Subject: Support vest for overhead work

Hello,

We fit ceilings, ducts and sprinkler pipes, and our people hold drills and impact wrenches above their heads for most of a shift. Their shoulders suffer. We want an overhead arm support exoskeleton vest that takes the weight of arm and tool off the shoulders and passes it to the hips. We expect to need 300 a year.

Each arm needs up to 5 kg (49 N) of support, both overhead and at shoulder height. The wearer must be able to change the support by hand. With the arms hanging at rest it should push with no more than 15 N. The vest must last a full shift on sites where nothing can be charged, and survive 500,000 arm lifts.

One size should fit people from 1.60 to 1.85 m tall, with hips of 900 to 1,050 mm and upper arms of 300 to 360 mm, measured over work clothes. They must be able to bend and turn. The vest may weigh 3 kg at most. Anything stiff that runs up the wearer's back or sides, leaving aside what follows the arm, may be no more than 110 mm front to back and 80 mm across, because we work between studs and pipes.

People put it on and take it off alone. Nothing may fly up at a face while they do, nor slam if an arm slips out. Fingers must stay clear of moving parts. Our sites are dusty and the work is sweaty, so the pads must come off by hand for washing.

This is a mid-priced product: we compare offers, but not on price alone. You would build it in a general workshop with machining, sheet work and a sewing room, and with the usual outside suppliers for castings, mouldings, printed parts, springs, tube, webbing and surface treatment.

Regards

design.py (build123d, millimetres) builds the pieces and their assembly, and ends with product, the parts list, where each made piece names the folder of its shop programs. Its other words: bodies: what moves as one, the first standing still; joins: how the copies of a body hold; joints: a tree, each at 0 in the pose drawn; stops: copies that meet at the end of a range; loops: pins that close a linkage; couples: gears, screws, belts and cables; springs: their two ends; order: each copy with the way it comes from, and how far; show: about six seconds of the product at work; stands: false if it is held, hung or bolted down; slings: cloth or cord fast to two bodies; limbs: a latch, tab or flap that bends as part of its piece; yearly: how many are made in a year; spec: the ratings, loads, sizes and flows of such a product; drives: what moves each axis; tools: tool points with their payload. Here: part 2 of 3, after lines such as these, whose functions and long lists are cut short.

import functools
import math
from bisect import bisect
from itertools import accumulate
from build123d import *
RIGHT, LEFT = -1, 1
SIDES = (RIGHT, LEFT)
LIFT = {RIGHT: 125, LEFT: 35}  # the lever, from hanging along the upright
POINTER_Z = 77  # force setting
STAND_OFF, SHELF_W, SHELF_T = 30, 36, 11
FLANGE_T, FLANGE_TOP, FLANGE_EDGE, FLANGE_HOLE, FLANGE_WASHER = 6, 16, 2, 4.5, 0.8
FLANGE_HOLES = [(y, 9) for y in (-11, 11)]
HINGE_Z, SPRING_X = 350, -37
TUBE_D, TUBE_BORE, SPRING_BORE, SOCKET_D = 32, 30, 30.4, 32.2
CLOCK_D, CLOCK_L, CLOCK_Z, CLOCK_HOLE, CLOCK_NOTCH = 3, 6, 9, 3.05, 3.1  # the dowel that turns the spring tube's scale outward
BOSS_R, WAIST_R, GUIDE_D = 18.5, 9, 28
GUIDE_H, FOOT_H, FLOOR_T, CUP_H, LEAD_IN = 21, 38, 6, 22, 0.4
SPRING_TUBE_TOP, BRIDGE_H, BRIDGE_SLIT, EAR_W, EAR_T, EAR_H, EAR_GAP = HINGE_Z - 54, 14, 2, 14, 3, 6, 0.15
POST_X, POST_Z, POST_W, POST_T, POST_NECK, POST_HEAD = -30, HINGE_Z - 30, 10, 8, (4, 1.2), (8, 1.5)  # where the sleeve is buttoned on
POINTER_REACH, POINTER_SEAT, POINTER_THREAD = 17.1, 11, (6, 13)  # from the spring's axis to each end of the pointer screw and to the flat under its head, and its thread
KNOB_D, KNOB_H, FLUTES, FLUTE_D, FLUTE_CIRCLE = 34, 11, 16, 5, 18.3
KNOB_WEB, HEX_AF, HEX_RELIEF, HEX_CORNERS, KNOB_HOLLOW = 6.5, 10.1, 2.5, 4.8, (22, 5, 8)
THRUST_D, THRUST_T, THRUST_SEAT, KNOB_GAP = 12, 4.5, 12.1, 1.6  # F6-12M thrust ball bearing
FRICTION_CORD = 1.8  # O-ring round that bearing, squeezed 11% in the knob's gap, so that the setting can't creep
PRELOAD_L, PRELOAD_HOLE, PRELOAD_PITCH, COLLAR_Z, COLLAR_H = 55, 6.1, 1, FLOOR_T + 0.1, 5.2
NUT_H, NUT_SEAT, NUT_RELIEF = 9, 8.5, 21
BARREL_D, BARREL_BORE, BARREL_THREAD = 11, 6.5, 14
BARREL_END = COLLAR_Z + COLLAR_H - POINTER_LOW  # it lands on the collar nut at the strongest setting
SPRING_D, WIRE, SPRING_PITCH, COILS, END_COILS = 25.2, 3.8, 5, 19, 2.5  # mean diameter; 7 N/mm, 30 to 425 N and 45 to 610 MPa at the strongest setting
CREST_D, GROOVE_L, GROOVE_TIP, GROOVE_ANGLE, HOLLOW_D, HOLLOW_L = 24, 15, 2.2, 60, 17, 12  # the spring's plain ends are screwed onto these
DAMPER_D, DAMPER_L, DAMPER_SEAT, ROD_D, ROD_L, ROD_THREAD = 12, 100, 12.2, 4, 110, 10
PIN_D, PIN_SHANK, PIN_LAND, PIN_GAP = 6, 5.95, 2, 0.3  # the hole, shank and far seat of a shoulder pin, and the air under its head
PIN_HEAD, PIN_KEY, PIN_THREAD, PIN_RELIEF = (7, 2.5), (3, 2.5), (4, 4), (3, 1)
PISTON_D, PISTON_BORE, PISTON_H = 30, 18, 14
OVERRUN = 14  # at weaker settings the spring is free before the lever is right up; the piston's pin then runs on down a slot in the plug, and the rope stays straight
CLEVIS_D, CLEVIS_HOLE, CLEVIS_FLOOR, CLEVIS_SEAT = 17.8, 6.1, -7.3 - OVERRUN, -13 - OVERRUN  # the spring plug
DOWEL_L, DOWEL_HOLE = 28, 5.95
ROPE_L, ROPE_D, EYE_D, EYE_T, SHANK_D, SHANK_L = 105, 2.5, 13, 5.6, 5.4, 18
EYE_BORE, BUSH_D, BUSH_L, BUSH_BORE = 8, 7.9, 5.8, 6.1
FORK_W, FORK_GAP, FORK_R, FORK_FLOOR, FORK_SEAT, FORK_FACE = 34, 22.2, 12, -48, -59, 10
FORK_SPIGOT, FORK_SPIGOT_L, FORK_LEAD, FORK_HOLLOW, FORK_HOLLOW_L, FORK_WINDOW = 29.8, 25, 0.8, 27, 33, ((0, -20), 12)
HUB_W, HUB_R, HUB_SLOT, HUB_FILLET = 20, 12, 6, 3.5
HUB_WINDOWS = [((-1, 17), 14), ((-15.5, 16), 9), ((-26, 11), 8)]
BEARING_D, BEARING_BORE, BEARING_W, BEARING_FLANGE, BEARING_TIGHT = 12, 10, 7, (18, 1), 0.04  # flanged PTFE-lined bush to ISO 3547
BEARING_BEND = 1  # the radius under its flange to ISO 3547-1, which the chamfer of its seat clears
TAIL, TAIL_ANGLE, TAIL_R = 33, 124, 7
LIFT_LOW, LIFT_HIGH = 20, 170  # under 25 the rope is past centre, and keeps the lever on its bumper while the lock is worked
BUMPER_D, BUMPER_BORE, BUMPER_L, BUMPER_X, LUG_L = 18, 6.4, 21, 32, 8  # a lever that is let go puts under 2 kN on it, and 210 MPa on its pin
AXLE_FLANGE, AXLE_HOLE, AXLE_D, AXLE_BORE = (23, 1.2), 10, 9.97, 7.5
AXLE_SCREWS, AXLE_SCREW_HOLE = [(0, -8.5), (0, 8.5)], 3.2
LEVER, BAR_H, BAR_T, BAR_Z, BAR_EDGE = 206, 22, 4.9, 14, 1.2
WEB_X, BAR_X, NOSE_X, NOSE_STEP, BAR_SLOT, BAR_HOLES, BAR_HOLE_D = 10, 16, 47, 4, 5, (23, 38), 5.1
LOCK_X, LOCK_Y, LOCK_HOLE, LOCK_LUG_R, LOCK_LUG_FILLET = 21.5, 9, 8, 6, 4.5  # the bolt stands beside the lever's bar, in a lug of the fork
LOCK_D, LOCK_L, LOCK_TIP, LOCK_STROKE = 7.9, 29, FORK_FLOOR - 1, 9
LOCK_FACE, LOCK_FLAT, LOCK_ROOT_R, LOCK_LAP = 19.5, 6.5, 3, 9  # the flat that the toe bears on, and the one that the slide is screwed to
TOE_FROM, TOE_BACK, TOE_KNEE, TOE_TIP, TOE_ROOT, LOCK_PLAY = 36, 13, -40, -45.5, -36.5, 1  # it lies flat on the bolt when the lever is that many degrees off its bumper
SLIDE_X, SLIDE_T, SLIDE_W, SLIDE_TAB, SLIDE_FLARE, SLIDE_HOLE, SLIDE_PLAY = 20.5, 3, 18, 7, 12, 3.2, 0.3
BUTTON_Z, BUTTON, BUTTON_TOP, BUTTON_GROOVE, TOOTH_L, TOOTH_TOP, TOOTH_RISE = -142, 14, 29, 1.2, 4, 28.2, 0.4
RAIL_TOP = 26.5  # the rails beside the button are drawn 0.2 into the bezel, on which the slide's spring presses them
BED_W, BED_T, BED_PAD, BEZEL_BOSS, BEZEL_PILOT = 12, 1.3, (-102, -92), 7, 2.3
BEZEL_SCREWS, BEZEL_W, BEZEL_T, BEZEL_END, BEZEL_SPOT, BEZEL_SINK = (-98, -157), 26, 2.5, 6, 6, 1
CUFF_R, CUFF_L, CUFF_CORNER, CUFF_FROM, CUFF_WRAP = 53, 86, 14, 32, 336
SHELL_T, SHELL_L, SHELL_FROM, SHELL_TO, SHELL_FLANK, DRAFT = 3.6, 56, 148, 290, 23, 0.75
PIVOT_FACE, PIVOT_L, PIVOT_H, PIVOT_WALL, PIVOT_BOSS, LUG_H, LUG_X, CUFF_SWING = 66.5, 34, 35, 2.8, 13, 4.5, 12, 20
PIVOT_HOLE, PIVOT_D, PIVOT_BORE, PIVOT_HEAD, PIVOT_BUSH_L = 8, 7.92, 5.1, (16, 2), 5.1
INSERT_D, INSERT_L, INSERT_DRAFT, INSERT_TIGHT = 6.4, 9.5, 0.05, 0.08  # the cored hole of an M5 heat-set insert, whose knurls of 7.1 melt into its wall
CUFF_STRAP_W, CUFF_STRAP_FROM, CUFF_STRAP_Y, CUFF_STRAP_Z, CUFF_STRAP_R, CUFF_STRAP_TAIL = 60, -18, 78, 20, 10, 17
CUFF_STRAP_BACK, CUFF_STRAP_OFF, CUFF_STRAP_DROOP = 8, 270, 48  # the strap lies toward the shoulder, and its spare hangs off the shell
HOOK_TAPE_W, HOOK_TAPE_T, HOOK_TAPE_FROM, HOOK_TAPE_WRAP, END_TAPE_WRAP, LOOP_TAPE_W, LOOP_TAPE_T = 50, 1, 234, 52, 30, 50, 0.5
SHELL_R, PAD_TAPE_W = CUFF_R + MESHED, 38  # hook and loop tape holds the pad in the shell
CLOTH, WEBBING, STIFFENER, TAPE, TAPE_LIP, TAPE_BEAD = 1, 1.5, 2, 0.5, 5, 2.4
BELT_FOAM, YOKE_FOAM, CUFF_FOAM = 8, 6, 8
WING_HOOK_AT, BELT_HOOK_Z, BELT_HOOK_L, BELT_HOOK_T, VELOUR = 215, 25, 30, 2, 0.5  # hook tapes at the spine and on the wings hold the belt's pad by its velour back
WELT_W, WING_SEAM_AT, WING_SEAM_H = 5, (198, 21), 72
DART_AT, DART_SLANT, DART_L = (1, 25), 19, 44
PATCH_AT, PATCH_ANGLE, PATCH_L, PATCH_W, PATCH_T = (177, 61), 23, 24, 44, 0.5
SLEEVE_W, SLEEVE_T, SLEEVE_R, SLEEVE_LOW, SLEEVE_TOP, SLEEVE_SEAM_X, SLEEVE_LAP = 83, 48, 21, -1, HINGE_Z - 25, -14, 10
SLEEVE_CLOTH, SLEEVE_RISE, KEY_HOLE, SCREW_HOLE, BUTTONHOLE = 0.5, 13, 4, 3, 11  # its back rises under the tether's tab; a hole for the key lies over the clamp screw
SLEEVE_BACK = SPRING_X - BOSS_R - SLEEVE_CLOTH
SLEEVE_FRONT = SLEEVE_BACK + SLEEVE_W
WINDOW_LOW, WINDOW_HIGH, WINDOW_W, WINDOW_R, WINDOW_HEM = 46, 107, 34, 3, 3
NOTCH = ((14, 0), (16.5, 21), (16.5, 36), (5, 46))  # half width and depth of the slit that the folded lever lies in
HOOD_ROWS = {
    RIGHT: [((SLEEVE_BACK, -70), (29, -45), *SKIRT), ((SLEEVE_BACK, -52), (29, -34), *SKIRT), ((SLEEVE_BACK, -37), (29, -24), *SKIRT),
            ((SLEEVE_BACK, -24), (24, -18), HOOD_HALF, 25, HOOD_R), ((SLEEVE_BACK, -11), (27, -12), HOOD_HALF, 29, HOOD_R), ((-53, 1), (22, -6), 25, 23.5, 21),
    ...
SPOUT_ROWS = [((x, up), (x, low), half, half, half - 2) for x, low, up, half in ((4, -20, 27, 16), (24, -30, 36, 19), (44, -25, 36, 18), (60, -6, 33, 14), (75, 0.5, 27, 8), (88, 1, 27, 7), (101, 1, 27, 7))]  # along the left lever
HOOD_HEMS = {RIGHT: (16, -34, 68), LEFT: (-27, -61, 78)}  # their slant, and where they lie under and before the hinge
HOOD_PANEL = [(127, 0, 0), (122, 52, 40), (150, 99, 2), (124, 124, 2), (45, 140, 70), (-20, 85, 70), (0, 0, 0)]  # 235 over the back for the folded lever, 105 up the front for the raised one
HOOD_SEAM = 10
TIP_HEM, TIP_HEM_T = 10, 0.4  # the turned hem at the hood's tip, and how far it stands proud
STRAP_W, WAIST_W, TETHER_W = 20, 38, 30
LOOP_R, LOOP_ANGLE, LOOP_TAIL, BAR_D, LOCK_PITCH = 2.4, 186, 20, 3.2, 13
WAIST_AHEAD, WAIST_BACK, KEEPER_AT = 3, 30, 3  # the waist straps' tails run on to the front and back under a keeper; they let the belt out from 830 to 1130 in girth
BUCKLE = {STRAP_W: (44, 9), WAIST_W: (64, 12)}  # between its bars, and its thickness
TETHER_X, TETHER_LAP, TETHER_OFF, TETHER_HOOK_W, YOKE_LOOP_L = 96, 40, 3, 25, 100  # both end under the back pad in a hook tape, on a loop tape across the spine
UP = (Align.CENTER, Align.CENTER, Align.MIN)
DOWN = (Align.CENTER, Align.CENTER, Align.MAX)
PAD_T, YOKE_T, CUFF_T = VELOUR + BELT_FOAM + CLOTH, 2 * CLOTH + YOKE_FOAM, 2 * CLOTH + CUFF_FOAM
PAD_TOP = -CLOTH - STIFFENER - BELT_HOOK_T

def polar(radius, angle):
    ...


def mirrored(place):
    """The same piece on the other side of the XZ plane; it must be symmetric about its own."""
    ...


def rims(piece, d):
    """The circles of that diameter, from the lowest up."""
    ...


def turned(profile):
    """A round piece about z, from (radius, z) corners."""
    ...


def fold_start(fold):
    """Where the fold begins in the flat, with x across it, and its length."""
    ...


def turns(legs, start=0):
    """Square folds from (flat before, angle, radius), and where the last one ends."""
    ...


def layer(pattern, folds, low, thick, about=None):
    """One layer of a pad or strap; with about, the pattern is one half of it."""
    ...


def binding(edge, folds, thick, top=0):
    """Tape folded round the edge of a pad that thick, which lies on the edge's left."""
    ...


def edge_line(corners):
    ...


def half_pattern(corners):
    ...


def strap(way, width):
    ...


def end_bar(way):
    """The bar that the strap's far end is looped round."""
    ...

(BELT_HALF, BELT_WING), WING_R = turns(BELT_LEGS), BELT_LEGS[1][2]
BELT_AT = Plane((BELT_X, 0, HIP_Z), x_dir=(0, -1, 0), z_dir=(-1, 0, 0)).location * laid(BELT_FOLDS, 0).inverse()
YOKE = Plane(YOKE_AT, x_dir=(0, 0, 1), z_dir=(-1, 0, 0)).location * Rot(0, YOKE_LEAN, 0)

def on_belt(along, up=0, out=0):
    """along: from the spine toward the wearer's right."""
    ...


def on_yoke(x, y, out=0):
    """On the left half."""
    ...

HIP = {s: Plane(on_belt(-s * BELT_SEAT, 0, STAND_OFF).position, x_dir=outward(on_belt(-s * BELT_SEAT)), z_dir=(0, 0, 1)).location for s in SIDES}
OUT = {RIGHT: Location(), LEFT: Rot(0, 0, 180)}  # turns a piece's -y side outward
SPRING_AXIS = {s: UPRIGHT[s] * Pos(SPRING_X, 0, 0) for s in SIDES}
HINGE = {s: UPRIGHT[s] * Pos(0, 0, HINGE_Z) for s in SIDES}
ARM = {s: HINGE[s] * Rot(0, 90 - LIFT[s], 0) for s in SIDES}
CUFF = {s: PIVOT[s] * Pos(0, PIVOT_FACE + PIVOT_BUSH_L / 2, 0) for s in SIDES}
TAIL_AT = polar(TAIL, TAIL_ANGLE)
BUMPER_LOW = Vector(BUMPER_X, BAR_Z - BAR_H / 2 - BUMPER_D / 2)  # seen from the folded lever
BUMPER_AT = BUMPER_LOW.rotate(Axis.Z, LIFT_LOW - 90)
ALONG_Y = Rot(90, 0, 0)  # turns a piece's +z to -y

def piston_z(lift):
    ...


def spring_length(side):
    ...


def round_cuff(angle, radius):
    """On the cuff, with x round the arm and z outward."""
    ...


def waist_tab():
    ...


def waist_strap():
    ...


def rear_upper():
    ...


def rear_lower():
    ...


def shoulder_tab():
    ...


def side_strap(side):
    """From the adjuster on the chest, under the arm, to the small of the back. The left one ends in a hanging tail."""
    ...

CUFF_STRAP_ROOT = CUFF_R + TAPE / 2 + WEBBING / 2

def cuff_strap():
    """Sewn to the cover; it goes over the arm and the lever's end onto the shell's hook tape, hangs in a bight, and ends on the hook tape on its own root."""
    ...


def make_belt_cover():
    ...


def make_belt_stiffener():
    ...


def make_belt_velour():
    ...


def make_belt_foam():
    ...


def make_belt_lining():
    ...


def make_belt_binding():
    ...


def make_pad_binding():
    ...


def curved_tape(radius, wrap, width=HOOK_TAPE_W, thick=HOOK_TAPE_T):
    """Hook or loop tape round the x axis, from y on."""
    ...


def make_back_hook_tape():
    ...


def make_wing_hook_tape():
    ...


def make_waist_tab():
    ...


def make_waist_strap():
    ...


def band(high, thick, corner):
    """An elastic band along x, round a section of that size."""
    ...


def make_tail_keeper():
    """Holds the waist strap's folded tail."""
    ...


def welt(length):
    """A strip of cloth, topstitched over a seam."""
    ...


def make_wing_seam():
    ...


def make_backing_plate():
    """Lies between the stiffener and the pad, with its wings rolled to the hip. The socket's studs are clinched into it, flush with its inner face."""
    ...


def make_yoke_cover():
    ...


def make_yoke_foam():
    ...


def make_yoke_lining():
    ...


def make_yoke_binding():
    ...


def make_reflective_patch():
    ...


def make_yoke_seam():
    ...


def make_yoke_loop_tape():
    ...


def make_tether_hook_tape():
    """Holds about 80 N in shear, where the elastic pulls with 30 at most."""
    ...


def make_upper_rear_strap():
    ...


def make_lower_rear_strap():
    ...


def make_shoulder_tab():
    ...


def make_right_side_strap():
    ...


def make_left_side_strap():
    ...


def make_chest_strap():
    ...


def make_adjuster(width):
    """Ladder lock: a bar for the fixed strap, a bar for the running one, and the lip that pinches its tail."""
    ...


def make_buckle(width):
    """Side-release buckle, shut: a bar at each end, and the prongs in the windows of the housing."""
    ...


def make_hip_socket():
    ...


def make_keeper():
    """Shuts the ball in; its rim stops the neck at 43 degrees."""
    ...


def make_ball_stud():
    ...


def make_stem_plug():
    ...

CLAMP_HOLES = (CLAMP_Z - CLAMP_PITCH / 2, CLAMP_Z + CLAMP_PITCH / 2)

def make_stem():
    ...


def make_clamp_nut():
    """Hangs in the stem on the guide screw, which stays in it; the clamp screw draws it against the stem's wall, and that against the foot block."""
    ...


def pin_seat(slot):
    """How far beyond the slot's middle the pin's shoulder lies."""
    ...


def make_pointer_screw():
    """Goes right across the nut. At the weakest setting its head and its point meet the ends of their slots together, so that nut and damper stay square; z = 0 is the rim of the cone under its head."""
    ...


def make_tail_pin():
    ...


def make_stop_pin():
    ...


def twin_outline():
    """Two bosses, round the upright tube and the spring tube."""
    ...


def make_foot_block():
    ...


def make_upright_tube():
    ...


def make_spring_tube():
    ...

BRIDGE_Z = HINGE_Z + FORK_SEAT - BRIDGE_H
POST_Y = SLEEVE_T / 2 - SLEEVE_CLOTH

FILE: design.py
def make_tube_bridge():
    """It lies against the fork's shoulder, and its ears on the fork's flats keep the lever in the spring's plane. The buttons on its posts take the tether's pull from the sleeve.
    Both rings are slit, so that they spring over their tubes whatever size they are printed."""
    (neck, long), (head, thick) = POST_NECK, POST_HEAD
    with BuildPart() as piece:
        extrude(twin_outline(), amount=BRIDGE_H)
        with Locations(*[(0, s * (FORK_W / 2 + EAR_GAP + EAR_T / 2)) for s in SIDES]):
            Box(EAR_W, EAR_T, BRIDGE_H + EAR_H, align=UP)
        chamfer(piece.edges().group_by(Axis.Z)[-1].filter_by(Axis.X), 0.8)
        with Locations(*[(POST_X, s * (POST_Y - POST_T / 2)) for s in SIDES]):
            Box(POST_W, POST_T, POST_Z + POST_W / 2 - BRIDGE_Z, align=UP)
        with Locations(*[Pos(POST_X, s * POST_Y, POST_Z - BRIDGE_Z) * OUT[s] * ALONG_Y for s in SIDES]):
            Cylinder(neck / 2, long, align=UP)
            with Locations((0, 0, long)):
                Cone(head / 2, head / 2 - 0.5, thick, align=UP)
        for x, slit in ((0, 0), (SPRING_X, 180)):
            with Locations(Pos(x, 0, 0) * Rot(0, 0, slit)):
                Cylinder(SOCKET_D / 2, POST_Z, align=UP, mode=Mode.SUBTRACT)
                Cone(SOCKET_D / 2 + 0.5, SOCKET_D / 2, 0.5, align=UP, mode=Mode.SUBTRACT)
                Box(BOSS_R + 1, BRIDGE_SLIT, BRIDGE_H, align=(Align.MIN, Align.CENTER, Align.MIN), mode=Mode.SUBTRACT)
    return piece.part


def knob_outline():
    with BuildSketch() as outline:
        Circle(KNOB_D / 2)
        with PolarLocations(FLUTE_CIRCLE, FLUTES):
            Circle(FLUTE_D / 2, mode=Mode.SUBTRACT)
    return outline.sketch


def knob_pocket():
    """Takes the head of the M6 hexagon bolt."""
    with BuildSketch() as pocket:
        RegularPolygon(HEX_AF / 2, 6, major_radius=False)
        with PolarLocations(HEX_CORNERS, 6):
            Circle(HEX_RELIEF / 2)
    return pocket.sketch


def make_knob():
    """Its inner face, with the thrust bearing's seat, is z = 0; the outer face looks along +z."""
    with BuildPart() as piece:
        extrude(knob_outline(), amount=KNOB_H)
        with BuildSketch(Plane.XY.offset(KNOB_WEB)):
            add(knob_pocket())
        extrude(amount=KNOB_H, mode=Mode.SUBTRACT)
        with Locations(Rot(180, 0, 0)):
            CounterBoreHole(PRELOAD_HOLE / 2, THRUST_SEAT / 2, THRUST_T - KNOB_GAP, KNOB_H)
        ring, wide, deep = KNOB_HOLLOW
        with BuildSketch():
            Circle((ring + wide) / 2)
            Circle((ring - wide) / 2, mode=Mode.SUBTRACT)
        extrude(amount=deep, mode=Mode.SUBTRACT)
    return piece.part


def screw_end():
    """What the spring is screwed onto, from z = 0 up; the wire lies on the groove's root and on both its flanks."""
    root, deep = (SPRING_D - WIRE) / 2, WIRE / 2
    wide = GROOVE_TIP / 2 + deep * math.tan(math.radians(GROOVE_ANGLE / 2))
    with BuildSketch(Plane.XZ) as section:
        Polygon((root, -GROOVE_TIP / 2), (root + deep, -wide), (root + deep, wide), (root, GROOVE_TIP / 2), align=None)
    turn = sweep(section.sketch, Helix(SPRING_PITCH, SPRING_PITCH, root), is_frenet=True)
    with BuildPart() as piece:
        Cylinder(CREST_D / 2, GROOVE_L, rotation=(0, 0, 45), align=UP)
        for k in range(-1, GROOVE_L // SPRING_PITCH + 1):
            add(Pos(0, 0, WIRE / 2 + k * SPRING_PITCH) * turn, mode=Mode.SUBTRACT)
        with Locations((0, 0, GROOVE_L)):
            Hole(HOLLOW_D / 2, HOLLOW_L)
    return piece.part


def make_preload_nut():
    """Rides on the preload bolt, and holds the spring's lower end and the damper's tube. The pointer screw is at z = 0."""
    end = screw_end()
    with BuildPart() as piece:
        Cylinder(CREST_D / 2, NUT_H)
        Cylinder(BARREL_D / 2, -BARREL_END, align=DOWN)
        chamfer(rims(piece, BARREL_D)[0], 0.8)
        Cylinder(NUT_RELIEF / 2, NUT_SEAT, align=UP)
        add(Pos(0, 0, NUT_SEAT) * end)
        with Locations((0, 0, NUT_H / 2)):
            Cylinder(DAMPER_SEAT / 2, NUT_SEAT + GROOVE_L, align=UP, mode=Mode.SUBTRACT)
            CounterBoreHole(6 / 2, BARREL_BORE / 2, NUT_H / 2 - BARREL_END - BARREL_THREAD, NUT_H / 2 - BARREL_END)
        with Locations(ALONG_Y * Pos(0, 0, CREST_D / 2)):
            CounterBoreHole(POINTER_THREAD[0] / 2, PIN_D / 2, CREST_D / 2 + pin_seat(BARREL_BORE), CREST_D)
            Box(CREST_D, NUT_H, CREST_D / 2 - POINTER_SEAT, align=DOWN, mode=Mode.SUBTRACT)
        with Locations(ALONG_Y * Pos(0, 0, POINTER_SEAT)):
            CounterSinkHole(PIN_D / 2, PIN_HEAD[0] / 2, POINTER_SEAT, 90)
    return piece.part


def spring(side):
    """One spring for both sides, drawn at each one's length; its end coils keep their pitch on the nut and the plug."""
    ends = END_COILS * SPRING_PITCH
    with BuildSketch(Plane.XZ) as wire:
        with Locations((SPRING_D / 2, 0)):
            Circle(WIRE / 2)
    z, turned_by, lengths = WIRE / 2, 0, []
    for coils, high in ((END_COILS, ends), (COILS, spring_length(side) - WIRE - 2 * ends), (END_COILS, ends)):
        half = sweep(wire.sketch, Helix(high / coils, high / coils / 2, SPRING_D / 2), is_frenet=True)
        for _ in range(round(2 * coils)):
            lengths.append(Pos(0, 0, z) * Rot(0, 0, turned_by) * half)
            z, turned_by = z + high / coils / 2, turned_by + 180
    caps = [Pos(0, 0, at) * wire.sketch.face() for at in (WIRE / 2, z)]
    return Solid(Shell([*caps, *(length.faces().sort_by(SortBy.AREA)[-1] for length in lengths)])).fix()


def make_right_spring():
    return spring(RIGHT)


def make_left_spring():
    return spring(LEFT)


def overrun_slot():
    """x runs up the plug."""
    with BuildSketch() as slot:
        with Locations((-OVERRUN / 2, 0)):
            SlotOverall(OVERRUN + PIN_D, CLEVIS_HOLE)
    return slot.sketch


def make_spring_plug():
    """Joins the spring's upper end and the damper's rod to the rope, whose pin pulls on the upper end of its slot, at z = 0."""
    end, slot = screw_end(), overrun_slot()
    with BuildPart() as piece:
        with Locations((0, 0, CLEVIS_SEAT)):
            Cylinder(CLEVIS_D / 2, PISTON_H / 2 - CLEVIS_SEAT, align=UP)
        chamfer(rims(piece, CLEVIS_D)[-1], 0.5)
        add(Pos(0, 0, CLEVIS_SEAT) * Rot(180, 0, 0) * end)
        Cylinder(ROD_D / 2, GROOVE_L - CLEVIS_SEAT, align=DOWN, mode=Mode.SUBTRACT)
        with Locations((0, 0, CLEVIS_FLOOR)):
            Box(CREST_D, HUB_SLOT, PISTON_H - CLEVIS_FLOOR, align=UP, mode=Mode.SUBTRACT)
        extrude(Plane.ZX * slot, amount=CREST_D, both=True, mode=Mode.SUBTRACT)
    return piece.part


def make_piston():
    """A ring round the spring plug, which takes the rope's side pull. The tube's wall keeps the dowel in."""
    with BuildPart() as piece:
        Cylinder(PISTON_D / 2, PISTON_H)
        chamfer(piece.edges().filter_by(GeomType.CIRCLE), 0.8)
        Cylinder(PISTON_BORE / 2, PISTON_H, mode=Mode.SUBTRACT)
        Cylinder(DOWEL_HOLE / 2, PISTON_D + 2, rotation=(90, 0, 0), mode=Mode.SUBTRACT)
    return piece.part


def make_damper_tube():
    with BuildPart() as piece:
        Cylinder(DAMPER_D / 2, DAMPER_L, align=UP)
        chamfer(piece.edges().filter_by(GeomType.CIRCLE), 0.8)
        with Locations((0, 0, DAMPER_L)):
            Hole(ROD_D / 2 + 0.05, DAMPER_L - 5)
    return piece.part


def make_damper_rod():
    with BuildPart() as piece:
        Cylinder(ROD_D / 2, ROD_L, align=DOWN)
    return piece.part


def make_rope():
    with BuildPart() as piece:
        Cylinder(ROPE_D / 2, ROPE_L, align=UP)
        with Locations(Location(), Pos(0, 0, ROPE_L) * Rot(180, 0, 0)):
            Cylinder(SHANK_D / 2, SHANK_L, align=UP)
            Cylinder(EYE_D / 2, EYE_T, rotation=(90, 0, 0))
            Cylinder(EYE_BORE / 2, EYE_D, rotation=(90, 0, 0), mode=Mode.SUBTRACT)
    return piece.part


def make_eye_bush():
    with BuildPart() as piece:
        Cylinder(BUSH_D / 2, BUSH_L)
        chamfer(piece.edges().filter_by(GeomType.CIRCLE), 0.3)
        Cylinder(BUSH_BORE / 2, BUSH_L, mode=Mode.SUBTRACT)
    return piece.part


# ================================================================ shoulder hinge and lever
def fork_base():
    """Covers the tube's end and carries the cheeks; its lug guides the lock's bolt."""
    corner, bolt = Vector(FORK_R, FORK_W / 2), Vector(LOCK_X, LOCK_Y)
    reach, inner = corner - bolt, Vector(TUBE_D / 2, LOCK_Y - LOCK_LUG_R)
    touch = bolt + polar(LOCK_LUG_R, math.degrees(math.atan2(reach.Y, reach.X) - math.acos(LOCK_LUG_R / reach.length)))
    with BuildSketch() as outline:
        with BuildLine():
            Polyline(touch, corner, (-FORK_R, FORK_W / 2), (-TUBE_D / 2, FORK_FACE / 2), (-TUBE_D / 2, -FORK_FACE / 2), (-FORK_R, -FORK_W / 2), (FORK_R, -FORK_W / 2),
                     (TUBE_D / 2, -FORK_FACE / 2), inner, (LOCK_X, inner.Y))
            ThreePointArc((LOCK_X, inner.Y), (LOCK_X + LOCK_LUG_R, LOCK_Y), touch)
        make_face()
        fillet(outline.vertices().sort_by_distance(inner)[0], LOCK_LUG_FILLET)
    return outline.sketch


def make_hinge_fork():
    end, (window_at, window_d) = FORK_SEAT - FORK_SPIGOT_L, FORK_WINDOW
    with BuildPart() as piece:
        with Locations((0, 0, end)):
            Cylinder(FORK_SPIGOT / 2, FORK_SPIGOT_L, align=UP)
        chamfer(rims(piece, FORK_SPIGOT)[0], FORK_LEAD)
        extrude(Pos(0, 0, FORK_SEAT) * fork_base(), amount=FORK_FLOOR - FORK_SEAT, dir=(0, 0, 1))
        with BuildSketch(*[Plane.XZ.offset(y) for y in (FORK_GAP / 2, -FORK_W / 2)]):  # the cheeks
            Circle(FORK_R)
            Rectangle(2 * FORK_R, -FORK_FLOOR, align=(Align.CENTER, Align.MAX))
            Circle(AXLE_HOLE / 2, mode=Mode.SUBTRACT)
            with Locations(*AXLE_SCREWS):
                Circle(3 / 2, mode=Mode.SUBTRACT)
            with Locations(window_at):
                Circle(window_d / 2, mode=Mode.SUBTRACT)
        extrude(amount=(FORK_W - FORK_GAP) / 2)
        with Locations((0, 0, end)):
            Cylinder(FORK_HOLLOW / 2, FORK_HOLLOW_L, align=UP, mode=Mode.SUBTRACT)
        with Locations(Pos(LOCK_X, LOCK_Y, FORK_FLOOR)):
            Hole(LOCK_HOLE / 2, FORK_FLOOR - FORK_SEAT)
        with Locations(ALONG_Y * Pos(BUMPER_AT.X, BUMPER_AT.Y, FORK_W / 2)):
            CounterBoreHole(PIN_THREAD[0] / 2, PIN_D / 2, FORK_W / 2 + pin_seat(FORK_GAP), FORK_W)
    return piece.part


def hub_outline():
    """The nose's underside meets the bumper when the lever is folded, the lug behind the hinge when it is raised. The toe under the nose folds in behind the lock's bolt."""
    low, top, face = BAR_Z - BAR_H / 2, BAR_Z + BAR_H / 2, BUMPER_LOW.Y - BUMPER_D / 2
    lug = [Vector(p).rotate(Axis.Z, LIFT_LOW - LIFT_HIGH) for p in ((BUMPER_X + LUG_L, face), (HUB_R, face), (HUB_R, 0))]
    toe = [Vector(p).rotate(Axis.Z, 90 - LIFT_LOW - LOCK_PLAY) for p in ((TOE_BACK, TOE_KNEE), (TOE_BACK, TOE_TIP), (LOCK_FACE, TOE_TIP), (LOCK_FACE, TOE_ROOT))]
    with BuildSketch() as outline:
        Polygon((0, low), (TOE_FROM, low), *toe, (NOSE_X, top), (WEB_X, top), TAIL_AT + polar(TAIL_R, 70), TAIL_AT + polar(TAIL_R, 160), *lug, align=None)
        Circle(HUB_R)
        with Locations(TAIL_AT):
            Circle(TAIL_R)
        for corner, radius in (((HUB_R, low), HUB_FILLET), ((TOE_FROM, low), HUB_FILLET), (toe[1], 1.5), (toe[3], HUB_FILLET), ((NOSE_X, top), 3), ((WEB_X, top), 20),
                               (lug[0], 1.5), (lug[1], HUB_FILLET)):
            fillet(outline.vertices().sort_by_distance(corner)[0], radius)
    return outline.sketch


def make_lever_hub():
    """Drawn in XY, with the hinge along z."""
    with BuildPart() as piece:
        extrude(hub_outline(), amount=HUB_W / 2, both=True)
        with Locations((WEB_X, 0, 0)):  # the rope's slot
            Box(2 * NOSE_X, 2 * NOSE_X, HUB_SLOT, align=(Align.MAX, Align.CENTER, Align.CENTER), mode=Mode.SUBTRACT)
        with Locations((BAR_X, 0, 0)):  # the bar's slot
            Box(2 * NOSE_X, 2 * NOSE_X, BAR_SLOT, align=(Align.MIN, Align.CENTER, Align.CENTER), mode=Mode.SUBTRACT)
        with Locations((BAR_X, 0, HUB_W / 2)):  # the cheek under the screws' heads is thin, so that they draw it onto the bar
            Box(2 * NOSE_X, 2 * NOSE_X, NOSE_STEP, align=(Align.MIN, Align.CENTER, Align.MAX), mode=Mode.SUBTRACT)
        with Locations((WEB_X, BAR_Z - BAR_H / 2, 0)):
            Box(NOSE_X, NOSE_X, HUB_SLOT, align=(Align.CENTER, Align.MAX, Align.CENTER), mode=Mode.SUBTRACT)
        for centre, d in (((0, 0), BEARING_D), *HUB_WINDOWS):
            with Locations(centre):
                Cylinder(d / 2, HUB_W, mode=Mode.SUBTRACT)
        chamfer([rims(piece, BEARING_D)[k] for k in (0, -1)], BEARING_BEND)
        with Locations((TAIL_AT.X, TAIL_AT.Y, HUB_W / 2)):
            CounterBoreHole(PIN_THREAD[0] / 2, PIN_D / 2, HUB_W / 2 + pin_seat(HUB_SLOT), HUB_W)
        with Locations(*[(x, BAR_Z) for x in BAR_HOLES]):
            Cylinder(BAR_HOLE_D / 2, HUB_W, align=UP, mode=Mode.SUBTRACT)
            Cylinder(5 / 2, HUB_W, align=DOWN, mode=Mode.SUBTRACT)
    return piece.part


def bar_outline():
    with BuildSketch() as outline:
        with Locations((BAR_X, 0)):
            Rectangle(LEVER - BAR_X, BAR_H, align=(Align.MIN, Align.CENTER))
        with Locations((LEVER, 0)):
            Circle(BAR_H / 2)
    return outline.sketch


def make_lever_bar():
    with BuildPart() as piece:
        extrude(bar_outline(), amount=BAR_T / 2, both=True)
        chamfer([e for e in piece.edges() if abs(abs(e.center().Z) - BAR_T / 2) < 0.01 and e.center().X > BAR_X + 1], BAR_EDGE)
        with Locations(*[(x, 0) for x in BAR_HOLES]):
            Cylinder(BAR_HOLE_D / 2, BAR_T, mode=Mode.SUBTRACT)
        with Locations((LEVER, 0)):
            Cylinder(PIVOT_HOLE / 2, BAR_T, mode=Mode.SUBTRACT)
    return piece.part


AXLE_L = (FORK_W - HUB_W) / 2 + BEARING_W - BEARING_FLANGE[1]


def make_hinge_axle():
    """A stub axle, so that the rope can pass the hinge's centre; z = 0 is under its flange."""
    (flange, high), r = AXLE_FLANGE, AXLE_D / 2
    with BuildPart() as piece:
        add(turned([(AXLE_BORE / 2, high), (flange / 2, high), (flange / 2, 0), (r, 0), (r, LEAD_IN - AXLE_L), (r - LEAD_IN, -AXLE_L), (AXLE_BORE / 2, -AXLE_L)]))
        with Locations(*AXLE_SCREWS):
            Cylinder(AXLE_SCREW_HOLE / 2, high, align=UP, mode=Mode.SUBTRACT)
    return piece.part


LOCK_END = LOCK_TIP - LOCK_L
LOCK_SCREW_Z, TOOTH_Z, BEZEL_TOP = LOCK_END + LOCK_LAP / 2, BUTTON_Z - (BUTTON - TOOTH_L) / 2, SLEEVE_FRONT + BEZEL_T


def make_lock_bolt():
    """Rises out of the fork's lug in front of the folded lever's toe. Its axis is z."""
    with BuildPart() as piece:
        with Locations((0, 0, LOCK_END)):
            Cylinder(LOCK_D / 2, LOCK_L, align=UP)
        chamfer(piece.edges().filter_by(GeomType.CIRCLE), LEAD_IN)
        with BuildSketch(Plane.XZ):
            with Locations((LOCK_FACE - LOCK_X, LOCK_TIP)):
                RectangleRounded(LOCK_D, 2 * (LOCK_FLAT + LOCK_ROOT_R), LOCK_ROOT_R, align=(Align.MAX, Align.CENTER))
            with Locations((SLIDE_X - LOCK_X, LOCK_END)):
                Rectangle(LOCK_D, LOCK_LAP, align=Align.MIN)
        extrude(amount=LOCK_D, both=True, mode=Mode.SUBTRACT)
        with Locations((0, 0, LOCK_SCREW_Z)):
            Cylinder(3 / 2, 2 * LOCK_D, rotation=(0, 90, 0), mode=Mode.SUBTRACT)
    return piece.part


def make_lock_bed():
    """Bonded down the tube's front, with its tongue in the bridge's slit. It has the pad that the slide bends over, and the bosses of the bezel."""
    top = FORK_SEAT - BRIDGE_H
    with BuildPart() as piece:
        with Locations((0, 0, top)):
            Box(SOCKET_D / 2 + BED_T, BED_W, top - BEZEL_SCREWS[1] + BEZEL_END, align=(Align.MIN, Align.CENTER, Align.MAX))
            Box(BOSS_R, BRIDGE_SLIT - SLIDE_PLAY, BRIDGE_H, align=(Align.MIN, Align.CENTER, Align.CENTER))
        with Locations((0, 0, BED_PAD[0])):
            Box(SLIDE_X - SLIDE_PLAY, BED_W, BED_PAD[1] - BED_PAD[0], align=(Align.MIN, Align.CENTER, Align.MIN))
        for z, cloth in zip(BEZEL_SCREWS, (0, SLEEVE_CLOTH)):
            with Locations(Plane.YZ.location * Pos(0, z)):
                Cylinder(BEZEL_BOSS / 2, SLEEVE_FRONT - cloth, align=UP)
                Cylinder(BEZEL_PILOT / 2, SLEEVE_FRONT, align=UP, mode=Mode.SUBTRACT)
        Cylinder(SOCKET_D / 2, HINGE_Z, align=DOWN, mode=Mode.SUBTRACT)
    return piece.part


def make_lock_slide():
    """Works the bolt, and keeps its flat to the toe. Two square teeth beside its button lie in the bezel's notches, open or shut: it moves only while the button is held in.
    Its slot runs on the bed's upper boss, which ends the stroke."""
    top, tip, tab = LOCK_END + LOCK_LAP - SLIDE_PLAY, BUTTON_Z - BUTTON / 2, (LOCK_Y - SLIDE_TAB / 2, LOCK_Y + SLIDE_TAB / 2)
    with BuildPart() as piece:
        with BuildSketch(Plane.YZ.offset(SLIDE_X)) as strip:
            Polygon((tab[1], top), (tab[0], top), (tab[0], LOCK_END), (-SLIDE_W / 2, LOCK_END - SLIDE_FLARE), (-SLIDE_W / 2, tip), (SLIDE_W / 2, tip),
                    (SLIDE_W / 2, LOCK_END - SLIDE_FLARE), (tab[1], LOCK_END), align=None)
            fillet(strip.vertices().filter_by_position(Axis.Y, tip + 1, top - 1), SLIDE_T)
            with Locations((LOCK_Y, LOCK_SCREW_Z)):
                Circle(SLIDE_HOLE / 2, mode=Mode.SUBTRACT)
            with Locations((0, BEZEL_SCREWS[0] - LOCK_STROKE / 2)):
                SlotOverall(LOCK_STROKE + BEZEL_BOSS, BEZEL_BOSS + 2 * SLIDE_PLAY, rotation=90, mode=Mode.SUBTRACT)
        extrude(amount=SLIDE_T)
        with BuildSketch(Plane.YZ.offset(SLIDE_X)):
            with Locations((0, BUTTON_Z)):
                RectangleRounded(BUTTON, BUTTON, 2)
        extrude(amount=BUTTON_TOP - SLIDE_X)
        with Locations((SLIDE_X, 0, BUTTON_Z)):
            Box(RAIL_TOP - SLIDE_X, SLIDE_W, BUTTON, align=(Align.MIN, Align.CENTER, Align.CENTER))
        with BuildSketch(Plane.XY.offset(TOOTH_Z)):  # the teeth's tops slope as the bezel does, on which they ride
            Polygon((SLIDE_X, BUTTON / 2), (TOOTH_TOP + TOOTH_RISE, BUTTON / 2), (TOOTH_TOP, SLIDE_W / 2), (SLIDE_X, SLIDE_W / 2), align=None)
            mirror(about=Plane.XZ)
        extrude(amount=TOOTH_L / 2, both=True)
        with Locations(*[(BUTTON_TOP, 0, BUTTON_Z + k * BUTTON / 4) for k in (-1, 0, 1)]):
            Cylinder(BUTTON_GROOVE / 2, BUTTON, rotation=(90, 0, 0), mode=Mode.SUBTRACT)
    return piece.part


def make_lock_bezel():
    """Stands round the sunk button, and clamps the sleeve to the bed under its slit. With the button at the top of its window the lever is locked, and lies over it as a guard."""
    (upper, lower), play = BEZEL_SCREWS, 2 * SLIDE_PLAY
    with BuildPart() as piece:
        with BuildSketch():
            with Locations((SLEEVE_FRONT - SLEEVE_W / 2, 0)):
                for grow, mode in ((BEZEL_T, Mode.ADD), (0, Mode.SUBTRACT)):
                    RectangleRounded(SLEEVE_W + 2 * grow, SLEEVE_T + 2 * (SLEEVE_CLOTH + grow), SLEEVE_R + grow, mode=mode)
        extrude(amount=-HINGE_Z)
        with BuildSketch(Plane.YZ):
            with Locations((0, (upper + lower) / 2)):
                RectangleRounded(BEZEL_W, upper - lower + 2 * BEZEL_END, BEZEL_END)
            with Locations((0, BUTTON_Z + LOCK_STROKE / 2)):
                RectangleRounded(BUTTON + play, BUTTON + LOCK_STROKE + play, 2, mode=Mode.SUBTRACT)
            with Locations((0, TOOTH_Z), (0, TOOTH_Z + LOCK_STROKE)):
                Rectangle(SLIDE_W + play, TOOTH_L + play, mode=Mode.SUBTRACT)
        extrude(amount=SLEEVE_W, mode=Mode.INTERSECT)
        with Locations(*[Plane.YZ.location * Pos(0, z, BEZEL_TOP) for z in BEZEL_SCREWS]):
            CounterBoreHole(SLIDE_HOLE / 2, BEZEL_SPOT / 2, BEZEL_SINK, BEZEL_T)
    return piece.part


def make_bumper():
    with BuildPart() as piece:
        Cylinder(BUMPER_D / 2, BUMPER_L)
        Cylinder(BUMPER_BORE / 2, BUMPER_L, mode=Mode.SUBTRACT)
    return piece.part


# ================================================================ sleeves and hoods
SLEEVE_FLAT, SLEEVE_END = SLEEVE_W - 2 * SLEEVE_R, SLEEVE_T - 2 * SLEEVE_R
SLEEVE_FROM = SLEEVE_SEAM_X + SLEEVE_LAP
SLEEVE_RUN = SLEEVE_FROM - SLEEVE_BACK - SLEEVE_R  # to its first fold, and the window's middle
SLEEVE_FOLDS, SLEEVE_SEAM = turns([(SLEEVE_RUN, -90, SLEEVE_R), (SLEEVE_END, -90, SLEEVE_R), (SLEEVE_FLAT, -90, SLEEVE_R), (SLEEVE_END + SLEEVE_CLOTH + 0.1, -90, SLEEVE_R)])
SLEEVE_START = Plane((SLEEVE_FROM, SLEEVE_T / 2, 0), x_dir=(-1, 0, 0), z_dir=(0, 1, 0)).location
WINDOW_Z = (WINDOW_LOW + WINDOW_HIGH) / 2


def window(grow=0):
    with BuildSketch() as opening:
        with Locations((SLEEVE_RUN, 0)):
            RectangleRounded(WINDOW_W + 2 * grow, WINDOW_HIGH - WINDOW_LOW + 2 * grow, WINDOW_R + grow)
    return opening.sketch


def sleeve_pattern(side):
    """It starts on the outer side, goes round the back and is sewn over its own start, beside the window."""
    quarter, opening = math.pi * SLEEVE_R / 2, window()
    back, front = (SLEEVE_FOLDS[k][0] + (quarter + SLEEVE_END) / 2 for k in (0, 2))
    length, post = SLEEVE_SEAM + SLEEVE_FLAT - SLEEVE_RUN + SLEEVE_LAP, SLEEVE_FROM - POST_X
    with BuildSketch() as pattern:
        with Locations((0, SLEEVE_LOW)):
            Rectangle(length, SLEEVE_TOP - SLEEVE_LOW, align=Align.MIN)
        with Locations((back, SLEEVE_TOP)):
            RectangleRounded(2 * (back - post + POST_W), 2 * SLEEVE_RISE, SLEEVE_LAP)
        add(Pos(0, WINDOW_Z) * opening, mode=Mode.SUBTRACT)
        with Locations(*[(x, POST_Z - (BUTTONHOLE - POST_NECK[0]) / 2) for x in (post, 2 * back - post)]):  # buttonholes, stitched round
            SlotOverall(BUTTONHOLE, POST_NECK[0], rotation=90, mode=Mode.SUBTRACT)
        with Locations((front, HINGE_Z + BEZEL_SCREWS[1])):
            Circle(SCREW_HOLE / 2, mode=Mode.SUBTRACT)
        with Locations((front, HINGE_Z + BUTTON_Z + LOCK_STROKE / 2)):
            Rectangle(SLIDE_W + 2, BUTTON + LOCK_STROKE + 2, mode=Mode.SUBTRACT)
            Rectangle(BEZEL_BOSS + 1, -BUTTON_Z, align=(Align.CENTER, Align.MIN), mode=Mode.SUBTRACT)
        with Locations((length + SLEEVE_SEAM_X, CLAMP_HOLES[0])):
            Circle(KEY_HOLE / 2, mode=Mode.SUBTRACT)
        Polygon(*[(front - w, SLEEVE_TOP - d) for w, d in NOTCH], *[(front + w, SLEEVE_TOP - d) for w, d in NOTCH[::-1]], align=None, mode=Mode.SUBTRACT)
    return pattern.sketch if side == LEFT else pattern.sketch.mirror(Plane.XZ)


def make_sleeve_seam():
    return welt(SLEEVE_TOP - SLEEVE_LOW)


def make_dart_seam():
    return welt(DART_L)


def window_hem_pattern():
    return window(WINDOW_HEM) - window()


def make_window_hem():
    return layer(window_hem_pattern(), SLEEVE_FOLDS[:1], 0, SLEEVE_CLOTH)


def make_right_sleeve():
    return layer(sleeve_pattern(RIGHT), SLEEVE_FOLDS, -SLEEVE_CLOTH, SLEEVE_CLOTH)


def make_left_sleeve():
    return layer(sleeve_pattern(LEFT), SLEEVE_FOLDS, -SLEEVE_CLOTH, SLEEVE_CLOTH)


def make_hem_band():
    """Elastic, sewn into the hood's tip; it grips the lever."""
    return band(BAR_H, BAR_T, 2)


def hood_pattern():
    """The flat panel, with its seam allowance: two a side, sewn together along back and front. The hood is sewn to the sleeve round the back only, so that its skirt rides up and down with the lever."""
    with BuildSketch() as pattern:
        add(half_pattern(HOOD_PANEL))
        offset(amount=HOOD_SEAM)
    return pattern.sketch

def hood_section(row, half):
    """Half a section through the hood, a rounded box, as points from its back to its front."""
    back, front, high, front_high, radius = Vector(row[0]), Vector(row[1]), *row[2:]
    way, length = (front - back).normalized(), (front - back).length
    radius = min(radius, length / 2)
    corners = [Vector(radius, high - radius), Vector(length - radius, front_high - radius)]
    rim = [Vector(0, 0), *(max(corners, key=polar(1, angle).dot) + polar(radius, angle) for angle in range(179, 0, -2)), Vector(length, 0)]
    run = [0, *accumulate((b - a).length for a, b in zip(rim, rim[1:]))]
    spots = [(bisect(run, s := run[-1] * k / 16) - 1, s) for k in range(1, 16)]
    flat = [rim[0], *(rim[i] + (rim[i + 1] - rim[i]) * ((s - run[i]) / (run[i + 1] - run[i])) for i, s in spots), rim[-1]]
    return [back + way * p.X + Vector(0, 0, half * p.Y) for p in flat]


def smooth(rows, steps=3):
    """More rows, on a Catmull-Rom curve through the given ones."""
    rows = [(*back, *front, *rest) for back, front, *rest in rows]
    rows = [[2 * a - b for a, b in zip(*rows[:2])], *rows, [2 * a - b for a, b in zip(rows[-1], rows[-2])]]
    more = [[b + t * (c - a + t * (2 * a - 5 * b + 4 * c - d + t * (3 * (b - c) + d - a))) / 2 for a, b, c, d in zip(*rows[k:k + 4])]
            for k in range(len(rows) - 3) for t in (step / steps for step in range(steps))]
    return [(tuple(row[:2]), tuple(row[2:4]), *row[4:]) for row in (*more, rows[-2])]


def hood_loft(rows, half, grow, shut=False):
    """Through the rows, with its skin that far out; shut: its last row is closed by the cloth too."""
    rings, wires = [hood_section(row, half) for row in smooth(rows)], []
    for k, ring in enumerate(rings):
        ends = [Vector(0, 0, half * sense * (ring[1] - ring[0]).length) for sense in (1, -1)]
        across = [ends[0], *(b - a for a, b in zip(ring, ring[2:])), ends[1]]
        square = Vector(0, 0, 1).cross(ring[-1] - ring[0]).normalized()
        along = [b - a for a, b in zip(rings[k - 1], rings[k + 1])] if 0 < k < len(rings) - 1 else [square] * len(ring)
        lid = square * (grow * shut * (k == len(rings) - 1))
        points = [p + u.cross(v).normalized() * (grow * half) + lid for p, u, v in zip(ring, across, along)]
        wires.append(Wire([Edge.make_spline(points, ends, parameters=list(range(17)), scale=False), Edge.make_line(points[-1], points[0])]))
    return Solid.make_loft(wires)


@functools.cache
def hood_form(side, half, grow=0):
    """The room inside one half of a hood, parted in XY and turned so that its hems are square to x and y. On the folded lever it is a dome with a spout."""
    form = hood_loft(HOOD_ROWS[side], half, grow, shut=side == LEFT)
    if side == LEFT:
        form += Rot(0, 0, LIFT[side] - 90) * hood_loft(SPOUT_ROWS, half, grow)
    return Rot(0, 0, -HOOD_HEMS[side][0]) * form


def hood(side, half):
    slant, under, before = HOOD_HEMS[side]
    with BuildPart() as piece:
        add(hood_form(side, half, CLOTH + TIP_HEM_T))
        with Locations((before - TIP_HEM, under / 2, 0)):
            Box(400, 400, 100, align=(Align.MIN, Align.MIN, Align.CENTER), mode=Mode.INTERSECT)
        add(hood_form(side, half, CLOTH))
        add(hood_form(side, half), mode=Mode.SUBTRACT)
        with Locations((before, under, half * 0.2)):
            Box(400, 400, 100, align=(Align.MAX, Align.MIN, Align.MIN if half > 0 else Align.MAX), mode=Mode.INTERSECT)
    return piece.part


def make_right_outer_hood():
    return hood(RIGHT, 1)


def make_right_inner_hood():
    return hood(RIGHT, -1)


def make_left_outer_hood():
    return hood(LEFT, -1)


def make_left_inner_hood():
    return hood(LEFT, 1)


# ================================================================ cuff
CUFF_FOLDS, CUFF_ROUND = turns([(3, -CUFF_WRAP, CUFF_R)])
CUFF_START = round_cuff(CUFF_FROM, CUFF_R) * Pos(-3, 0)
CUFF_EDGE = [(0, -0.5, 0), *((x, y * CUFF_L / 2, CUFF_CORNER) for x, y in ((0, -1), (CUFF_ROUND + 3, -1), (CUFF_ROUND + 3, 1), (0, 1))), (0, 0.5, 0)]
CUFF_LAYERS = {"cover": (-CLOTH, CLOTH), "foam": (CLOTH - CUFF_T, CUFF_FOAM), "lining": (-CUFF_T, CLOTH)}


def cuff_pattern():
    with BuildSketch() as pattern:
        RectangleRounded(CUFF_ROUND + 3, CUFF_L, CUFF_CORNER, align=(Align.MIN, Align.CENTER))
    return pattern.sketch


def make_cuff_cover():
    return layer(cuff_pattern(), CUFF_FOLDS, *CUFF_LAYERS["cover"])


def make_cuff_foam():
    return layer(cuff_pattern(), CUFF_FOLDS, *CUFF_LAYERS["foam"])


def make_cuff_lining():
    return layer(cuff_pattern(), CUFF_FOLDS, *CUFF_LAYERS["lining"])


def make_cuff_binding():
    return binding(edge_line(CUFF_EDGE), CUFF_FOLDS, CUFF_T)


def make_cuff_strap():
    return strap(cuff_strap(), CUFF_STRAP_W)


def make_loop_tape():
    """Sewn along the strap's inner face, from where that meets the shell to its end."""
    place, folds, length = cuff_strap()
    with BuildSketch() as pattern:
        with Locations((length, 0)):
            Rectangle(length - fold_start(folds[3])[0].position.X + 5, LOOP_TAPE_W, align=(Align.MAX, Align.CENTER))
    return layer(pattern.sketch, folds, -WEBBING / 2 - LOOP_TAPE_T, LOOP_TAPE_T)


def make_hook_tape():
    return curved_tape(SHELL_R + SHELL_T, HOOK_TAPE_WRAP)


def make_end_hook_tape():
    return curved_tape(CUFF_STRAP_ROOT + WEBBING / 2, END_TAPE_WRAP)


def make_shell_hook_tape():
    return curved_tape(SHELL_R - HOOK_TAPE_T, SHELL_TO - SHELL_FROM, PAD_TAPE_W)


def make_pad_loop_tape():
    """Sewn to the cover; pad and strap peel out of the shell as one, to be washed or renewed."""
    return curved_tape(CUFF_R, SHELL_TO - SHELL_FROM, PAD_TAPE_W, LOOP_TAPE_T)


INSERT_HOLE = [INSERT_D / 2 + s * INSERT_DRAFT for s in (-1, 1)]  # its radius at the floor and at the mouth


def make_cuff_insert():
    floor, mouth = (r + INSERT_TIGHT / 2 for r in INSERT_HOLE)
    return turned([(5 / 2, -INSERT_L), (floor + (mouth - floor) / (INSERT_L + 1), -INSERT_L), (mouth, 0), (5 / 2, 0)])


def make_cuff_shell():
    """An open cradle under the arm, moulded with its parting at x = 0. Two lugs on the hollow pivot pad meet the lever's edges."""
    outer, rise = SHELL_R + SHELL_T, LUG_X * math.tan(math.radians(CUFF_SWING))
    apex, lean = BAR_H / 2 / math.cos(math.radians(CUFF_SWING)), LUG_X * math.tan(math.radians(DRAFT))
    with BuildSketch() as pad:
        Polygon((0, 0), polar(outer - 1, 180 - SHELL_FLANK), (-PIVOT_FACE, PIVOT_H / 2), (-PIVOT_FACE, -PIVOT_H / 2), polar(outer - 1, 180 + SHELL_FLANK), align=None)
    with BuildSketch() as hollow:
        offset(pad.sketch, -PIVOT_WALL)
        Circle(outer, mode=Mode.SUBTRACT)
        fillet(hollow.vertices(), 1)
    with BuildPart() as piece:
        with BuildSketch(Plane.YZ):
            add(pad.sketch)
            Circle(SHELL_R + 1.5, mode=Mode.SUBTRACT)
        extrude(amount=PIVOT_L / 2, taper=DRAFT)
        extrude(Plane.YZ * hollow.sketch, amount=PIVOT_L / 2, taper=-DRAFT, mode=Mode.SUBTRACT)
        with BuildSketch(Plane.YZ):
            SlotArc(Edge.make_circle(SHELL_R + SHELL_T / 2, start_angle=SHELL_FROM, end_angle=SHELL_TO), SHELL_T)
        extrude(amount=SHELL_L / 2, taper=DRAFT)
        for up in (1, -1):
            for x, low, less in ((0, apex, 0), (LUG_X, apex + rise, lean)):
                with BuildSketch(Plane.YZ.offset(x)):
                    with Locations((-PIVOT_FACE - (LUG_H - less - 1) / 2, up * (low + PIVOT_H / 2 - less) / 2)):
                        Rectangle(LUG_H - less + 1, PIVOT_H / 2 - less - low)
            loft()
        mirror(about=Plane.YZ)
        with Locations(Pos(0, -PIVOT_FACE, 0) * ALONG_Y):
            Cylinder(PIVOT_BOSS / 2, PIVOT_FACE - SHELL_R - 1, align=DOWN)
            Cone(*INSERT_HOLE, INSERT_L + 1, align=DOWN, mode=Mode.SUBTRACT)
    return piece.part


def make_pivot_bush():
    """z = 0 is under its flange."""
    with BuildPart() as piece:
        Cylinder(PIVOT_HEAD[0] / 2, PIVOT_HEAD[1], align=UP)
        Cylinder(PIVOT_D / 2, PIVOT_BUSH_L, align=DOWN)
        chamfer(piece.edges().filter_by(GeomType.CIRCLE).sort_by(Axis.Z)[0], 0.3)
        Cylinder(PIVOT_BORE / 2, 3 * PIVOT_BUSH_L, mode=Mode.SUBTRACT)
    return piece.part


# ================================================================ standard parts
def make_screw(d, length, head, high, key, button=False):
    with BuildPart() as piece:
        with BuildSketch(Plane.XZ):
            with BuildLine():
                Polyline((key * 0.64, high), (0, high), (0, -length), (0.38 * d, -length), (d / 2, 0.12 * d - length), (d / 2, 0), (head / 2, 0), (head / 2, high * (0.15 if button else 0.9)))
                if button:
                    RadiusArc((head / 2, high * 0.15), (key * 0.64, high), -head * 0.55)
                else:
                    Polyline((head / 2, high * 0.9), (head * 0.45, high), (key * 0.64, high))
            make_face()
        revolve(axis=Axis.Z)
        with BuildSketch(Plane.XY.offset(high)):
            RegularPolygon(key / 2, 6, major_radius=False)
        extrude(amount=-0.55 * high, mode=Mode.SUBTRACT)
    return piece.part


def make_set_screw(d, length, key):
    with BuildPart() as piece:
        Cylinder(d / 2, length, align=DOWN)
        chamfer(piece.edges().sort_by(Axis.Z)[0], 0.12 * d)
        with BuildSketch():
            RegularPolygon(key / 2, 6, major_radius=False)
        extrude(amount=-0.6 * d, mode=Mode.SUBTRACT)
    return piece.part


def make_tapping_screw(d, length, head, high):
    with BuildPart() as piece:
        add(turned([(0, high), (0.33 * head, high), (head / 2, 0.55 * high), (head / 2, 0), (d / 2, 0), (d / 2, 0.8 * d - length), (0.1 * d, -length), (0, -length)]))
        with Locations(Pos(0, 0, high), Pos(0, 0, high) * Rot(0, 0, 90)):
            Box(d, d / 4, high, mode=Mode.SUBTRACT)
    return piece.part


def make_preload_bolt():
    with BuildPart() as piece:
        with BuildSketch():
            RegularPolygon(5, 6, major_radius=False)
        extrude(amount=4)
        Cylinder(3, PRELOAD_L, align=DOWN)
    return piece.part


def make_nut(d, flats, high):
    with BuildPart() as piece:
        with BuildSketch():
            RegularPolygon(flats / 2, 6, major_radius=False)
            Circle(d / 2, mode=Mode.SUBTRACT)
        extrude(amount=high)
    return piece.part


def make_friction_ring():
    with BuildPart() as piece:
        Torus((THRUST_D + FRICTION_CORD) / 2, FRICTION_CORD / 2)
    return piece.part


def make_ring(outer, inner, low, high):
    return turned([(inner / 2, low), (outer / 2, low), (outer / 2, high), (inner / 2, high)])


def make_hinge_bush():
    """z = 0 is under its flange."""
    (flange, thick), bore, r = BEARING_FLANGE, BEARING_BORE / 2 + 0.01, (BEARING_D + BEARING_TIGHT) / 2
    with BuildPart() as piece:
        add(turned([(bore, thick - BEARING_W), (r, thick - BEARING_W), (r, 0), (flange / 2, 0), (flange / 2, thick), (bore, thick)]))
        fillet(rims(piece, 2 * r)[-1], BEARING_BEND)
        fillet(rims(piece, 2 * bore)[-1], BEARING_BEND + thick)
    return piece.part


def make_dowel(d, length):
    with BuildPart() as piece:
        Cylinder(d / 2, length, align=UP)
        chamfer(piece.edges().filter_by(GeomType.CIRCLE), d / 10)
    return piece.part


# ================================================================ assembly
def pair(place):
    """A right-hand place and its mirror image."""
    return [place, mirrored(place)]


KNOB = {s: SPRING_AXIS[s] * Pos(0, 0, -KNOB_GAP) * Rot(180, 0, 0) for s in SIDES}
NUT = {s: SPRING_AXIS[s] * Pos(0, 0, POINTER_Z) * OUT[s] for s in SIDES}
PISTON = {s: SPRING_AXIS[s] * Pos(0, 0, piston_z(LIFT[s])) for s in SIDES}
HUB = {s: ARM[s] * ALONG_Y for s in SIDES}
FORK_SIDES = [HINGE[s] * OUT[face] * ALONG_Y for s in SIDES for face in SIDES]
HUB_SIDES = [ARM[s] * OUT[face] * ALONG_Y for s in SIDES for face in SIDES]
FRONT = {s: HINGE[s] * Plane.YZ.location for s in SIDES}
SLEEVE_SIDE = {s: OUT[s] * ALONG_Y * Pos(0, 0, SLEEVE_T / 2 + SLEEVE_CLOTH + 0.1) for s in SIDES}
PATCHES = pair(mirrored(on_yoke(*PATCH_AT) * Rot(0, 0, PATCH_ANGLE)))
BACKING = {s: HIP[s] * Plane((-STAND_OFF, 0, 0), x_dir=(0, 0, 1), z_dir=(1, 0, 0)).location for s in SIDES}
STUDS = [BACKING[s] * Pos(z, y, 0) for s in SIDES for y, z in FLANGE_HOLES]
CUFF_STRAP = {s: CUFF[s] * Pos(s * CUFF_STRAP_BACK, 0, 0) for s in SIDES}
HOOD = {s: HINGE[s] * ALONG_Y * Rot(0, 0, HOOD_HEMS[s][0]) for s in SIDES}

if __name__ == "__main__":
    waist_tab_, waist_strap_, waist_lock, lock = make_waist_tab(), make_waist_strap(), make_adjuster(WAIST_W), make_adjuster(STRAP_W)
    patch, upper, lower, tab, chest = make_reflective_patch(), make_upper_rear_strap(), make_lower_rear_strap(), make_shoulder_tab(), make_chest_strap()
    backing, wing_seam, socket, keeper, stud = make_backing_plate(), make_wing_seam(), make_hip_socket(), make_keeper(), make_ball_stud()
    plug, stem, slug, foot, tube, guide = make_stem_plug(), make_stem(), make_clamp_nut(), make_foot_block(), make_upright_tube(), make_spring_tube()
    bridge, knob, bolt, collar, friction = make_tube_bridge(), make_knob(), make_preload_bolt(), make_nut(6, 10, COLLAR_H), make_friction_ring()
    fixed_race, turning_race = make_ring(THRUST_D, 6.2, 0.05 - THRUST_T / 2, 0), make_ring(THRUST_D, 6.05, -THRUST_T, -THRUST_T / 2)
    nut, pointer, piston, dowel, rope, bush = make_preload_nut(), make_pointer_screw(), make_piston(), make_dowel(PIN_D, DOWEL_L), make_rope(), make_eye_bush()
    fork, axle, stop_pin, bumper, hub, bar = make_hinge_fork(), make_hinge_axle(), make_stop_pin(), make_bumper(), make_lever_hub(), make_lever_bar()
    spring_plug, damper, rod, clock, hem = make_spring_plug(), make_damper_tube(), make_damper_rod(), make_dowel(CLOCK_D, CLOCK_L), make_window_hem()
    bearing, lock_bolt, bed, slide, bezel = make_hinge_bush(), make_lock_bolt(), make_lock_bed(), make_lock_slide(), make_lock_bezel()
    tail_pin, shell, insert, pivot, yoke_seam, dart = make_tail_pin(), make_cuff_shell(), make_cuff_insert(), make_pivot_bush(), make_yoke_seam(), make_dart_seam()
    cover, foam, lining, tape, cuff_band = make_cuff_cover(), make_cuff_foam(), make_cuff_lining(), make_cuff_binding(), make_cuff_strap()
    shell_hooks, end_hooks, loop_tape, tail_keeper = make_hook_tape(), make_end_hook_tape(), make_loop_tape(), make_tail_keeper()
    socket_stud, socket_washer, socket_nut, keeper_screw = make_dowel(4, 16), make_ring(9, 4.3, 0, FLANGE_WASHER), make_nut(4, 7, 3.2), make_screw(3, 12, 5.5, 3, 2.5)
    clamp_screw, guide_screw, axle_screw = make_screw(4, 12, 7.6, 2.2, 2.5, True), make_set_screw(4, 10, 2), make_screw(3, 6, 5.7, 1.65, 2, True)
    wing_hooks, tether_hooks, pad_hooks, pad_loops = make_wing_hook_tape(), make_tether_hook_tape(), make_shell_hook_tape(), make_pad_loop_tape()
    bezel_screw, lever_screw = make_tapping_screw(2.9, 9.5, 5.5, 2.4), make_screw(5, 16, 9.5, 2.75, 3, True)
    assembly = Compound(children=[
        BELT_AT * make_belt_cover(),  # Belt cover-1
        BELT_AT * make_belt_stiffener(),  # Belt stiffener-1
        BELT_AT * make_belt_binding(),  # Belt binding-1
        on_belt(0, BELT_HOOK_Z, PAD_TOP) * make_back_hook_tape(),  # Back hook tape-1
        *[on_belt(-s * WING_HOOK_AT - BELT_HOOK_L / 2, BELT_HOOK_Z, -WING_R) * Plane.YZ.location * wing_hooks for s in SIDES],  # Wing hook tape
        BELT_AT * make_belt_velour(),  # Belt velour-1
        BELT_AT * make_belt_foam(),  # Belt foam-1
        BELT_AT * make_belt_lining(),  # Belt lining-1
        BELT_AT * make_pad_binding(),  # Pad binding-1
        *[place * wing_seam for place in pair(on_belt(*WING_SEAM_AT))],  # Wing seam
        *[place * waist_tab_ for place in pair(waist_tab()[0])],  # Waist tab
        *[place * waist_lock for place in pair(end_bar(waist_tab()))],  # Waist adjuster
        *[place * waist_strap_ for place in pair(waist_strap()[0])],  # Waist strap
        *[place * tail_keeper for place in pair(waist_strap()[0] * Pos(KEEPER_AT, 0, -2 * LOOP_R))],  # Tail keeper
        end_bar(waist_strap()) * Pos(BUCKLE[WAIST_W][0] / 2, 0) * make_buckle(WAIST_W),  # Waist buckle-1
        YOKE * make_yoke_cover(),  # Yoke cover-1
        YOKE * make_yoke_foam(),  # Yoke foam-1
        YOKE * make_yoke_lining(),  # Yoke lining-1
        YOKE * make_yoke_binding(),  # Yoke binding-1
        YOKE * Pos(TETHER_X, 0, -YOKE_T) * make_yoke_loop_tape(),  # Yoke loop tape-1
        *[place * patch for place in PATCHES],  # Reflective patch
        *[place * Pos(-(PATCH_L + WELT_W) / 2, 0) * yoke_seam for place in PATCHES],  # Yoke seam
        *[place * upper for place in pair(rear_upper()[0])],  # Upper rear strap
        *[place * lower for place in pair(rear_lower()[0])],  # Lower rear strap
        *[place * tab for place in pair(mirrored(shoulder_tab()[0]))],  # Shoulder tab
        *[place * lock for place in (*pair(end_bar(rear_upper())), *pair(mirrored(end_bar(shoulder_tab()))), end_bar(side_strap(RIGHT)))],  # Strap adjuster
        side_strap(RIGHT)[0] * make_right_side_strap(),  # Right side strap-1
        side_strap(LEFT)[0] * make_left_side_strap(),  # Left side strap-1
